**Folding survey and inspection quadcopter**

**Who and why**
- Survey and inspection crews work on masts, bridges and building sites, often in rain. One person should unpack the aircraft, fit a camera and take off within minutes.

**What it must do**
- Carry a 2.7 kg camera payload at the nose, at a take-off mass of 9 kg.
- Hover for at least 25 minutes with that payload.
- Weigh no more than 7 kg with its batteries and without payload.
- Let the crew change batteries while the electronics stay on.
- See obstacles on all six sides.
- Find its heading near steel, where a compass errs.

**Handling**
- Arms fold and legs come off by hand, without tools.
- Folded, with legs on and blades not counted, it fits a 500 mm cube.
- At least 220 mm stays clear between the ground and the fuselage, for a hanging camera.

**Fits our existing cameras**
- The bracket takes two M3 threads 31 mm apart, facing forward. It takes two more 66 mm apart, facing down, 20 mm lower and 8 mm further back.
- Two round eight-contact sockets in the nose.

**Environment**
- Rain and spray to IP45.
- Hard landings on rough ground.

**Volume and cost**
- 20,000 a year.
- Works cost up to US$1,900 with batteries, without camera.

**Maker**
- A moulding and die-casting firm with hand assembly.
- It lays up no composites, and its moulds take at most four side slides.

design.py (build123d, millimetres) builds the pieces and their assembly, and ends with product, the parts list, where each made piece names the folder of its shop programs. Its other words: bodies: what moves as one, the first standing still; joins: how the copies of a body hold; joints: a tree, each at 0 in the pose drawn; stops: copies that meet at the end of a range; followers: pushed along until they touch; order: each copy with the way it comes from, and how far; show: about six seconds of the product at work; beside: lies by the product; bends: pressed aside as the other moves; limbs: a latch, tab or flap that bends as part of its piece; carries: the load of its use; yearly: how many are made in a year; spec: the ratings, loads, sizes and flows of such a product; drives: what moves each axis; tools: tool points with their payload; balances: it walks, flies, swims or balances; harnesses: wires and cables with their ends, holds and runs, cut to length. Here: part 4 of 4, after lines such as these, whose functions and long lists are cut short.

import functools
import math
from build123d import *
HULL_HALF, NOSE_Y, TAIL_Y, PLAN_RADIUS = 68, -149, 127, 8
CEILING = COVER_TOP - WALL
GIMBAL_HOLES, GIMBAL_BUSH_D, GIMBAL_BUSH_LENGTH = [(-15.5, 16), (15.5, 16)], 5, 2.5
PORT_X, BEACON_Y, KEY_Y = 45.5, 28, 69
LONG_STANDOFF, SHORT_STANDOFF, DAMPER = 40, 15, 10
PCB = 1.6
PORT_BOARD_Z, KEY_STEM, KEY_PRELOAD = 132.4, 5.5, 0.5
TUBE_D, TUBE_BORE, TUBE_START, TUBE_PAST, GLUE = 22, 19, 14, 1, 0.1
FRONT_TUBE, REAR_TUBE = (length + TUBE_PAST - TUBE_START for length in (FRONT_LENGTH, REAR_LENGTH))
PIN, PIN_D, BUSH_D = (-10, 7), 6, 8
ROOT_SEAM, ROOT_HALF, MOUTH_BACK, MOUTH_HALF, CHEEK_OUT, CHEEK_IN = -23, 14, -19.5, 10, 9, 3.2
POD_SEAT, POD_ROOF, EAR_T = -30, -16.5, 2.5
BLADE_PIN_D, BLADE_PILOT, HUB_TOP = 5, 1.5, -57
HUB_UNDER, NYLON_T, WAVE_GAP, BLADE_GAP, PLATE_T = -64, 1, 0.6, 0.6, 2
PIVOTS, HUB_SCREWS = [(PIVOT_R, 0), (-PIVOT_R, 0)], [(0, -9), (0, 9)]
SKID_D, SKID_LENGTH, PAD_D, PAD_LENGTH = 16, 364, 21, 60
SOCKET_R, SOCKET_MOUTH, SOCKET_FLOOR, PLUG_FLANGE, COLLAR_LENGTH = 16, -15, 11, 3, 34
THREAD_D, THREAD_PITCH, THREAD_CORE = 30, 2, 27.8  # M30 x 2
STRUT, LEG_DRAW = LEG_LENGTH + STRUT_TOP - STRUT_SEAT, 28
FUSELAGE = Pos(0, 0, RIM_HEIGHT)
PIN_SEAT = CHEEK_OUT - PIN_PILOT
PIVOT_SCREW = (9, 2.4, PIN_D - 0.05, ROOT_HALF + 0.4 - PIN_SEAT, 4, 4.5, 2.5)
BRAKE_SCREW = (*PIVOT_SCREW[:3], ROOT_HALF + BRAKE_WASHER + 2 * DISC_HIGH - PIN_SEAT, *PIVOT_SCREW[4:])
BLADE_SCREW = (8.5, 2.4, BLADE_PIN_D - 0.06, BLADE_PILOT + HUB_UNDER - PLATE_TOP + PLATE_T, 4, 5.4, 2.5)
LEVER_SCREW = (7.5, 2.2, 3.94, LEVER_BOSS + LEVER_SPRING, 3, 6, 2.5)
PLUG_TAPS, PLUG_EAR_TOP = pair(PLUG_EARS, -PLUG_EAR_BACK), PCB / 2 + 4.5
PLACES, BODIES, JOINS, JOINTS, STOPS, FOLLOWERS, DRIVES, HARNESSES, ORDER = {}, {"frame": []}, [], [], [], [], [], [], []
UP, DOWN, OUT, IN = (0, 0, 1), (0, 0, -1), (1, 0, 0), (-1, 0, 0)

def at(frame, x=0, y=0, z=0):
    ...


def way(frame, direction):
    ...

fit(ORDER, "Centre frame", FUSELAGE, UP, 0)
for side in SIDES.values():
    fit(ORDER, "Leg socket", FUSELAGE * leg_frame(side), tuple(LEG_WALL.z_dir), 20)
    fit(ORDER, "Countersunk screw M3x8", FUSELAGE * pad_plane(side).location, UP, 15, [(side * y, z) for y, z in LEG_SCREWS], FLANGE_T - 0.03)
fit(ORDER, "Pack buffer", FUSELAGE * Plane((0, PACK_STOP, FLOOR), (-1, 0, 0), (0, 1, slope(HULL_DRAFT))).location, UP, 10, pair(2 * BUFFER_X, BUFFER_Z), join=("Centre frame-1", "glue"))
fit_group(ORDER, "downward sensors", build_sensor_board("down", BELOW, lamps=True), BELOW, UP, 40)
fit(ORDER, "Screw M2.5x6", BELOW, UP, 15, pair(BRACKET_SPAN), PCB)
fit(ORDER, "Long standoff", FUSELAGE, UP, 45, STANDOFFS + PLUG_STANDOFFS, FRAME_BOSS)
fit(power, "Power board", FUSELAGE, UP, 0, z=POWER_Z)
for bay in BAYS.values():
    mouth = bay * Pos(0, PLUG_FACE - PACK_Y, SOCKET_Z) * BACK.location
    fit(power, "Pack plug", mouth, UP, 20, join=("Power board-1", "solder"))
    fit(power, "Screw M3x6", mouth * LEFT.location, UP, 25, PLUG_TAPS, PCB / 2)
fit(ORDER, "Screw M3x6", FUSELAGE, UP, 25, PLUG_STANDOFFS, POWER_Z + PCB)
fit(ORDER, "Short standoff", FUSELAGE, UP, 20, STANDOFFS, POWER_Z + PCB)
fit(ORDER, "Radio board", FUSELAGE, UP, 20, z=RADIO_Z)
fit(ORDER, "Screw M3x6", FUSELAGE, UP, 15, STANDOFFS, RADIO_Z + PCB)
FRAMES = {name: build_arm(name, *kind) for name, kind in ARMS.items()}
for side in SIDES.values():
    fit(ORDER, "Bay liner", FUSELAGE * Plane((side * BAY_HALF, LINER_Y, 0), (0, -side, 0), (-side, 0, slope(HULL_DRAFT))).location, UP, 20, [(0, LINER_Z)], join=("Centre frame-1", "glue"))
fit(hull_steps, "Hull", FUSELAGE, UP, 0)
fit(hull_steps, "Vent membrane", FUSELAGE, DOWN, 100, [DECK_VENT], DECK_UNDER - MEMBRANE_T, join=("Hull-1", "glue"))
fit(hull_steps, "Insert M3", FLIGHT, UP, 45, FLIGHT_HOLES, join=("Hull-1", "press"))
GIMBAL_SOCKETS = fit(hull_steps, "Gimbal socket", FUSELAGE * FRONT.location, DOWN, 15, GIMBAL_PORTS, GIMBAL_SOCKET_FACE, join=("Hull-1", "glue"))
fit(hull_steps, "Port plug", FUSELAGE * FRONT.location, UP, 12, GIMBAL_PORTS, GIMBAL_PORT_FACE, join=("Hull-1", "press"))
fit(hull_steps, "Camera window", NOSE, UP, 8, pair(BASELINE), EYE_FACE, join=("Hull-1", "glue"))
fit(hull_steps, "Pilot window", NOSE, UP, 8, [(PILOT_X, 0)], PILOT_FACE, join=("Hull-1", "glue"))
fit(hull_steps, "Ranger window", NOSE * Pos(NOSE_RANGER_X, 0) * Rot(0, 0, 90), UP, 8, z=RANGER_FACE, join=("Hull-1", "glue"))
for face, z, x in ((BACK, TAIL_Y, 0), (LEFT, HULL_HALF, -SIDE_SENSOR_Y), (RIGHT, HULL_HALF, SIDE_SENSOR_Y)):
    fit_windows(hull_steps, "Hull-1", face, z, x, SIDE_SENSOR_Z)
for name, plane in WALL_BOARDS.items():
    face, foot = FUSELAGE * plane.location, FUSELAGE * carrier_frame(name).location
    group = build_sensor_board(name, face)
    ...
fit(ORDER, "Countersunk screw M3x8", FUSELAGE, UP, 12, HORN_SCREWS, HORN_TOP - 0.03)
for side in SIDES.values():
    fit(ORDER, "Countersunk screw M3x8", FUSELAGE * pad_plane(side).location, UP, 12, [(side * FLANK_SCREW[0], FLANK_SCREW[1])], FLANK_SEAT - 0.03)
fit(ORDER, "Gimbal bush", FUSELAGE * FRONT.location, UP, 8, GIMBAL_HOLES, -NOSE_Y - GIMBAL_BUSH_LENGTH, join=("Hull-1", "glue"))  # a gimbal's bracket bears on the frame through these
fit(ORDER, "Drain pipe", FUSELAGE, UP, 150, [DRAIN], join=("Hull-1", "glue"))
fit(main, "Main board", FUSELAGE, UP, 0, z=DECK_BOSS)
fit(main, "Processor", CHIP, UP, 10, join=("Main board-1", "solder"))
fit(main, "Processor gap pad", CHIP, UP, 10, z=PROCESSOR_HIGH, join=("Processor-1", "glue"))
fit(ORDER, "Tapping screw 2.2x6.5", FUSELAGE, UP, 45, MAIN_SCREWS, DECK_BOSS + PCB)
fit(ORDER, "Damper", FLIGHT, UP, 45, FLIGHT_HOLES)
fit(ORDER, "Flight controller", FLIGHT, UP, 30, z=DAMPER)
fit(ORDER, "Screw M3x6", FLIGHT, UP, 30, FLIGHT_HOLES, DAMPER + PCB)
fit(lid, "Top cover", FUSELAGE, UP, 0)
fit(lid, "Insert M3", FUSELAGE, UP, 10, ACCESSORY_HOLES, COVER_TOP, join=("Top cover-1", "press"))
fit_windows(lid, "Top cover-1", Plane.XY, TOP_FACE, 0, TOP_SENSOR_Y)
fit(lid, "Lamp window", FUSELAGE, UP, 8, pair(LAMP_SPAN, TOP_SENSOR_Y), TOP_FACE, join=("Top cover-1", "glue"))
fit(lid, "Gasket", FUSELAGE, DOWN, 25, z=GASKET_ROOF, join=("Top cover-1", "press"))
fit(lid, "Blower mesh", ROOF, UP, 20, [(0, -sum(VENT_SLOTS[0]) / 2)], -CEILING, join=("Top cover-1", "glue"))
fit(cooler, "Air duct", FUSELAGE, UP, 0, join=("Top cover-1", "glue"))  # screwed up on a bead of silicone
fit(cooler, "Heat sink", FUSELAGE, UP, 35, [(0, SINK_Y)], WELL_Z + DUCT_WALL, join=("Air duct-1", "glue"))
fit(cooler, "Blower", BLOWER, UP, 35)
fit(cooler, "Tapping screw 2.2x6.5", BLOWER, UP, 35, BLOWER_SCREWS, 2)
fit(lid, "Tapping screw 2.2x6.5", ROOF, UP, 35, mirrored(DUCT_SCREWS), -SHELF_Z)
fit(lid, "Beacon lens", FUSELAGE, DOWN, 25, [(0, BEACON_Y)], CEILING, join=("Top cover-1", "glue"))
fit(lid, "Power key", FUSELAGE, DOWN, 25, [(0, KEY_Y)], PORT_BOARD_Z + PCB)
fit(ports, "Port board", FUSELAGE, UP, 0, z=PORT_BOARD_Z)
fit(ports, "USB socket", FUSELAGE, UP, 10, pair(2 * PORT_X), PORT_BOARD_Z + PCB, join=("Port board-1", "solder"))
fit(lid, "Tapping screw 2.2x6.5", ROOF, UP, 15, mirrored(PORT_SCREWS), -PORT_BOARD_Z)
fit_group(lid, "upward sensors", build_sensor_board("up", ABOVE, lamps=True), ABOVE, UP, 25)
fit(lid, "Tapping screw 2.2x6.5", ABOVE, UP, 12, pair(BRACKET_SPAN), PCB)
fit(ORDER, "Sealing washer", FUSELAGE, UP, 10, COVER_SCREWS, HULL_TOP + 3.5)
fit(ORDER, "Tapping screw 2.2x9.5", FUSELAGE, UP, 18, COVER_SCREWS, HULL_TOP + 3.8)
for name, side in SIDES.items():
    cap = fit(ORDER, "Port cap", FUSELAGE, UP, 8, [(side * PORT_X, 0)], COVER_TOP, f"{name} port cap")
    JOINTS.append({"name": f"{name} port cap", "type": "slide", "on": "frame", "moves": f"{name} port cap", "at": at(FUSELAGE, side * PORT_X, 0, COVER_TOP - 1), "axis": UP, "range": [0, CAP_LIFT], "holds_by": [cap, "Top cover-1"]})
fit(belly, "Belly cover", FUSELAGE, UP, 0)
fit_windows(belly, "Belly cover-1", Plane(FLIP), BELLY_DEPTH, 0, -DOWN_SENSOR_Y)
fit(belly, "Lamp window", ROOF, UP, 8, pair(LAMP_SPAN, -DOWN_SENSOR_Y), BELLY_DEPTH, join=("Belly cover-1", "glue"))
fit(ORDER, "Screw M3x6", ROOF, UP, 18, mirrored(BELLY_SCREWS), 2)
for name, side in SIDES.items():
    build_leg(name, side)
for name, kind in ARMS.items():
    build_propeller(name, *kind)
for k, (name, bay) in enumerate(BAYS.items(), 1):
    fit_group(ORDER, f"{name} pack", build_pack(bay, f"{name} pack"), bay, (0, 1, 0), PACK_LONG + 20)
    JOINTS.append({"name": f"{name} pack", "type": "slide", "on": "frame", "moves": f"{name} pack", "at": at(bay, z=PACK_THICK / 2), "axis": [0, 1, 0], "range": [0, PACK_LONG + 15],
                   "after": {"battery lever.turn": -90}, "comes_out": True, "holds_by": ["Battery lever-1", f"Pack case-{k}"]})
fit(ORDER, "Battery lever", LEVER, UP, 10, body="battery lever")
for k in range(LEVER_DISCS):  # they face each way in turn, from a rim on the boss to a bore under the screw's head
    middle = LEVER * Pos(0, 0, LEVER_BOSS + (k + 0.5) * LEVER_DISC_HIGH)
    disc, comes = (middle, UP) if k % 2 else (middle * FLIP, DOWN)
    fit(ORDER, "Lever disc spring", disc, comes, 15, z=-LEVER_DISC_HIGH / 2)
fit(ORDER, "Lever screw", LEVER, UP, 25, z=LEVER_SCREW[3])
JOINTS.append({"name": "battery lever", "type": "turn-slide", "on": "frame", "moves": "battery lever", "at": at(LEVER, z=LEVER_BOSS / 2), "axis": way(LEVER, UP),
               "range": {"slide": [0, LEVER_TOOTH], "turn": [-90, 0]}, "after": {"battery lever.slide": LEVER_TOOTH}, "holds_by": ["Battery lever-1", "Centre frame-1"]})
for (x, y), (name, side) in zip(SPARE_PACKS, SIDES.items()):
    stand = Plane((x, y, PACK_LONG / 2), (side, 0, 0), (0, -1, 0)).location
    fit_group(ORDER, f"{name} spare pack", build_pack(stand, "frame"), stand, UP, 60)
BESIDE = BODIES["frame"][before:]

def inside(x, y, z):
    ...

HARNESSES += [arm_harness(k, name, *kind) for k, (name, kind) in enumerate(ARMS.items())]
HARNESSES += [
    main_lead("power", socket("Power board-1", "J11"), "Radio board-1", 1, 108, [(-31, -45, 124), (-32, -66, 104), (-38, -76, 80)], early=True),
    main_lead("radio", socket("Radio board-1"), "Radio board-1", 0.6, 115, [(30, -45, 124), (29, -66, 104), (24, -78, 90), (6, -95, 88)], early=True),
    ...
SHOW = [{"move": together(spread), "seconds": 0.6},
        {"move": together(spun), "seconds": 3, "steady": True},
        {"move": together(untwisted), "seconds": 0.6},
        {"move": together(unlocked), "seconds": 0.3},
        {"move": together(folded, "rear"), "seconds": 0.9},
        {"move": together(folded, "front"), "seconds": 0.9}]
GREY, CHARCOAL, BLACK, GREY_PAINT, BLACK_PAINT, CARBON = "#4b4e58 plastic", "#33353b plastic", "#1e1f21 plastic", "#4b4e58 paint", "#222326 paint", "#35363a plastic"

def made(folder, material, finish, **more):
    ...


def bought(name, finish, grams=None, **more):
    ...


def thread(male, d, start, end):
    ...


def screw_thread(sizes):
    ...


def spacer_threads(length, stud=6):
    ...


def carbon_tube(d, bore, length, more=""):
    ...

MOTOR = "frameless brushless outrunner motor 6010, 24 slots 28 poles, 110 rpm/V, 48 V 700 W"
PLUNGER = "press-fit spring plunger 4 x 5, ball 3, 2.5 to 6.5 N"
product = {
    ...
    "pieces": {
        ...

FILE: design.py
        "Heat sink": made("heat_sink", "aluminium 6063-T6", "aluminium"),
        "Battery lever": made("battery_lever", "PA6-GF30", CHARCOAL),
        "Lever screw": made("lever_screw", "stainless steel 304", "stainless steel", threads=screw_thread(LEVER_SCREW)),
        "Front root": made("front_root", "aluminium A380", GREY_PAINT),
        "Left rear root": made("left_rear_root", "aluminium A380", GREY_PAINT),
        "Right rear root": made("right_rear_root", "aluminium A380", GREY_PAINT),
        "Hinge bush": made("hinge_bush", "acetal (POM)", BLACK),
        "Pivot screw": made("pivot_screw", "bolt steel 23MnB4", "blackened steel", threads=screw_thread(PIVOT_SCREW)),
        "Brake screw": made("brake_screw", "bolt steel 23MnB4", "blackened steel", threads=screw_thread(BRAKE_SCREW)),
        "Arm cuff": made("arm_cuff", "aluminium A380", GREY_PAINT, threads=[thread(False, 4, (*PIN, k * PIN_SEAT), (*PIN, k * CHEEK_IN)) for k in (-1, 1)]),
        "Lock sleeve": made("lock_sleeve", "PA6-GF30", "#3f424a plastic"),
        "Sleeve stop": made("sleeve_stop", "PA6-GF30", BLACK),
        "Root grommet": made("root_grommet", "rubber EPDM", "black rubber"),
        "Tube grommet": made("tube_grommet", "rubber EPDM", "black rubber"),
        "Pod grommet": made("pod_grommet", "rubber EPDM", "black rubber"),
        "Pod": made("pod", "PA6-GF30", CHARCOAL),
        "Clamp cap": made("clamp_cap", "PA6-GF30", CHARCOAL),
        "Antenna post": made("antenna_post", "PC-ABS", CHARCOAL),
        "RTK mast": made("rtk_mast", "PC-ABS", CHARCOAL),
        "RTK dish": made("rtk_dish", "PC-ABS", CHARCOAL),
        "RTK cap": made("rtk_cap", "PC-ABS", CHARCOAL),
        "Arm lens": made("arm_lens", "PC", "clear"),
        "Motor base": made("motor_base", "aluminium A380", BLACK_PAINT),
        "Pod gasket": made("pod_gasket", "silicone", "dark grey rubber"),
        "Lead grommet": made("lead_grommet", "silicone", "black rubber"),
        "Motor bell": made("motor_bell", "aluminium A380", BLACK_PAINT),
        "Motor shaft": made("motor_shaft", "stainless steel 420", "stainless steel"),
        "Propeller hub": made("propeller_hub", "aluminium A380", BLACK_PAINT, threads=[thread(False, 4, (*spot, HUB_UNDER + BLADE_PILOT), (*spot, HUB_TOP)) for spot in PIVOTS]),
        "Hub plate": made("hub_plate", "aluminium 5052-H32", "black anodised aluminium"),
        "Blade screw": made("blade_screw", "bolt steel 23MnB4", "blackened steel", threads=screw_thread(BLADE_SCREW)),
        "Anticlockwise blade": made("anticlockwise_blade", "PA6-GF30", "#3a3c42 plastic"),
        "Clockwise blade": made("clockwise_blade", "PA6-GF30", "#3a3c42 plastic"),
        "Leg socket": made("leg_socket", "aluminium A380", GREY_PAINT, threads=[thread(True, THREAD_D, (0, 0, -5), (0, 0, SOCKET_MOUTH))]),
        "Leg plug": made("leg_plug", "aluminium A380", BLACK_PAINT),
        "Leg collar": made("leg_collar", "PA6-GF30", "#2a2b2e plastic", threads=[thread(False, THREAD_D, (0, 0, -0.5), (0, 0, -14))]),
        "Leg tee": made("leg_tee", "PA6-GF30", CHARCOAL),
        "Skid pad": made("skid_pad", "rubber EPDM", "#33353b rubber"),
        "Pack case": made("pack_case", "PC-ABS V0", BLACK),
        "Pack lid": made("pack_lid", "PC-ABS V0", BLACK),
        "Pack foam": made("pack_foam", "foam", "grey foam"),
        "Blower mesh": made("blower_mesh", "fabric", "black fabric"),
        "Bay liner": made("bay_liner", "PC", BLACK),
        "Pack buffer": made("pack_buffer", "rubber EPDM", "black rubber"),
        "Camera window": made("camera_window", "PC", "#15161a clear"),
        "Pilot window": made("pilot_window", "PC", "#15161a clear"),
        "Lamp window": made("lamp_window", "PC", "clear"),
        "Ranger window": made("ranger_window", "PC", "#15161a clear"),
        "Speed controller": made("speed_controller", "FR4", "green plastic"),
        "Power board": made("power_board", "FR4", "green plastic"),
        "Radio board": made("radio_board", "FR4", "green plastic"),
        "Main board": made("main_board", "FR4", "green plastic"),
        "Flight controller": made("flight_controller", "FR4", "green plastic"),
        "Port board": made("port_board", "FR4", "green plastic"),
        "Sensor board": made("sensor_board", "FR4", "green plastic"),
        "Nose board": made("nose_board", "FR4", "green plastic"),
        "Pack board": made("pack_board", "FR4", "green plastic"),
        "Front tube": carbon_tube(TUBE_D, TUBE_BORE, FRONT_TUBE, ", drilled at both ends"),
        "Rear tube": carbon_tube(TUBE_D, TUBE_BORE, REAR_TUBE, ", drilled at both ends"),
        "Strut": carbon_tube(TUBE_D, TUBE_BORE, STRUT, ", both ends notched"),
        "Skid": carbon_tube(SKID_D, SKID_D - 2, SKID_LENGTH),
        "Stator": bought(MOTOR, "copper", 125),
        "Magnet ring": bought(MOTOR, BLACK_PAINT, 52),
        "Bearing outer ring": bought("BEARING 688", "steel"),
        "Bearing inner ring": bought("BEARING 688", "steel"),
        "Cell stack": bought("lithium polymer pouch cells 12S 45.6 V 5935 mAh, stacked, with pin strip and thermistor", "aluminium", 1210),
        "Pack socket": bought("blade connector receptacle, 6 contacts, 60 V 40 A", "yellow plastic", 7),
        "Pack plug": bought("blade connector header, 6 contacts, 60 V 40 A, straddle mount", "yellow plastic", 11, threads=[thread(False, 3, (PCB / 2, *spot), (PLUG_EAR_TOP, *spot)) for spot in PLUG_TAPS]),
        "Stereo camera": bought("global shutter camera module 3.3 V 0.2 W", "#0c0d10 plastic", 3),
        "Pilot camera": bought("wide angle camera module 145 degrees 3.3 V 0.5 W", "#0c0d10 plastic", 14),
        "Infrared ranger": bought("infrared time-of-flight sensor module 8 m 3.3 V 0.3 W", "#0c0d10 plastic", 4),
        "Nose ranger": bought("infrared time-of-flight sensor module 8 m 3.3 V 0.3 W, long hood", "#24262b plastic", 5),
        "Lamp": bought("LED module with collimator 5 V 1 W", "white plastic", 3),
        "Link antenna": bought("printed antenna 2.4 and 5.8 GHz with coax lead", "green plastic", 1),
        "RTK antenna": bought("active GNSS helix antenna L1 L2, 28 dB, 3.3 V", "copper", 12),
        "Processor": bought("vision processor with stacked memory, BGA 17 x 17, 3 W", "black plastic", 2),
        "Blower": bought("blower fan 5 V 1 W, potted, IP68", "black plastic", 10),
        "USB socket": bought("USB-C receptacle, upright, 16 contacts", "stainless steel", 1),
        "Gimbal socket": bought("round push-pull socket, 8 contacts, 30 V 2 A, with leads", "nickel", 2),
        "Gimbal bush": bought("spacer sleeve 3.2 x 5 x 2.5", "stainless steel", 0.2, material="stainless steel 304"),
        "Plunger case": bought(PLUNGER, "stainless steel", 0.3),
        "Plunger ball": bought(PLUNGER, "stainless steel", 0.1),
        "Dowel": bought("ISO2338 3x5", "stainless steel"),
        "Disc spring": bought("disc spring DIN 2093, 12 x 6.2 x 0.6, 0.95 free", "blackened steel", 0.4, material="spring steel"),
        "Brake washer": bought("hardened support washer DIN 988, 6 x 12 x 1", "blackened steel", 0.7, material="spring steel"),
        "Processor gap pad": bought("thermal gap pad 17 x 17 x 2.5, self-adhesive", "blue rubber", 1, material="silicone"),
        "Controller gap pad": bought("thermal gap pad 13 x 26 x 3, self-adhesive", "blue rubber", 2, material="silicone"),
        "Damper": bought("vibration mount M3 male-female 7 x 10", "blue rubber", 1, threads=spacer_threads(DAMPER, 4)),
        "Long standoff": bought("hexagon spacer M3 x 40 male-female", "aluminium", 3, material="aluminium", threads=spacer_threads(LONG_STANDOFF)),
        "Short standoff": bought("hexagon spacer M3 x 15 male-female", "aluminium", 1, material="aluminium", threads=spacer_threads(SHORT_STANDOFF)),
        "Insert M3": bought("INSERT M3x4", "nickel"),
        "Shaft washer": bought("large washer ISO 7093, 4.3 x 12 x 1", "stainless steel", 0.8, material="stainless steel 304"),
        "Bearing wave washer": bought("wave spring washer 8.2 x 10.6 x 0.1, 1.4 free, 15 N/mm", "stainless steel", 0.1, material="stainless spring steel 301"),
        "Sealing washer": bought("NYLON M2", "black plastic"),
        "Vent membrane": bought("self-adhesive vent membrane, expanded PTFE, 14 across, 0.3 thick", "white plastic", 0.1),
        "Blade washer": bought("NYLON M5", "black plastic"),
        "Blade wave washer": bought("wave spring washer 5.3 x 10 x 0.15, 1.1 free, 25 N/mm", "stainless steel", 0.1, material="stainless spring steel 301"),
        "Lever disc spring": bought("disc spring DIN 2093, 8 x 4.2 x 0.3, 0.55 free", "stainless steel", 0.1, material="stainless spring steel 301", flexible=True),
        "Shaft screw": bought("ISO7380 M4x8", "blackened steel"),
        "Hub screw": bought("ISO7380 M3x22", "blackened steel"),
        "Clamp screw": bought("ISO4762 M3x10", "blackened steel"),
        "Screw M3x8": bought("ISO7380 M3x8", "blackened steel"),
        "Screw M3x6": bought("ISO7380 M3x6", "blackened steel"),
        "Screw M2.5x6": bought("ISO7380 M2.5x6", "blackened steel"),
        "Screw M2x4": bought("ISO4762 M2x4", "blackened steel"),
        "Countersunk screw M3x8": bought("ISO10642 M3x8", "blackened steel"),
        "Tapping screw 2.2x6.5": bought("TAPPING 2.2x6.5", "blackened steel"),
        "Tapping screw 2.2x9.5": bought("TAPPING 2.2x9.5", "blackened steel"),
    },
    "bodies": BODIES,
    "joins": JOINS,
    "joints": sorted(JOINTS, key=lambda joint: joint["on"] != "frame"),
    "stops": STOPS,
    "followers": FOLLOWERS,
    "bends": [[f"Lever disc spring-{k}", "Battery lever-1"] for k in (1, 2)],
    "limbs": [{"name": "power key", "of": "Power key-1", "box": [[-6, -6, KEY_STEM - 1], [6, 6, 13]], "at": inside(-6, KEY_Y, CEILING - 0.5), "axis": [0, 1, 0], "range": [0, 7.5]}],  # it sinks straight down on its web
    "drives": DRIVES,
    "tools": [{"on": "Centre frame-1", "at": at(FUSELAGE, 0, NOSE_Y + 3, GIMBAL_HOLES[0][1]), "payload_kg": 2.7}],
    "balances": True,
    "beside": BESIDE,
    "harnesses": HARNESSES,
    "order": ORDER,
    "show": SHOW,
    "carries": [{"on": ["Centre frame-1"], "newtons": 27}],
    "spec": {"grams": 6300,  # the aircraft with its two working packs
             "volts": 52.8,
             "ip": 45,  # pods and upper bay are sealed, the cooling duct drains by its pipe, and the bays below are open only downward and aft
             "loads": [{"on": f"Motor base-{k}", "newtons": 45, "way": way(arm["pod"], UP), "at": at(arm["pod"], z=POD_SEAT)} for k, arm in enumerate(FRAMES.values(), 1)]},  # full thrust
}
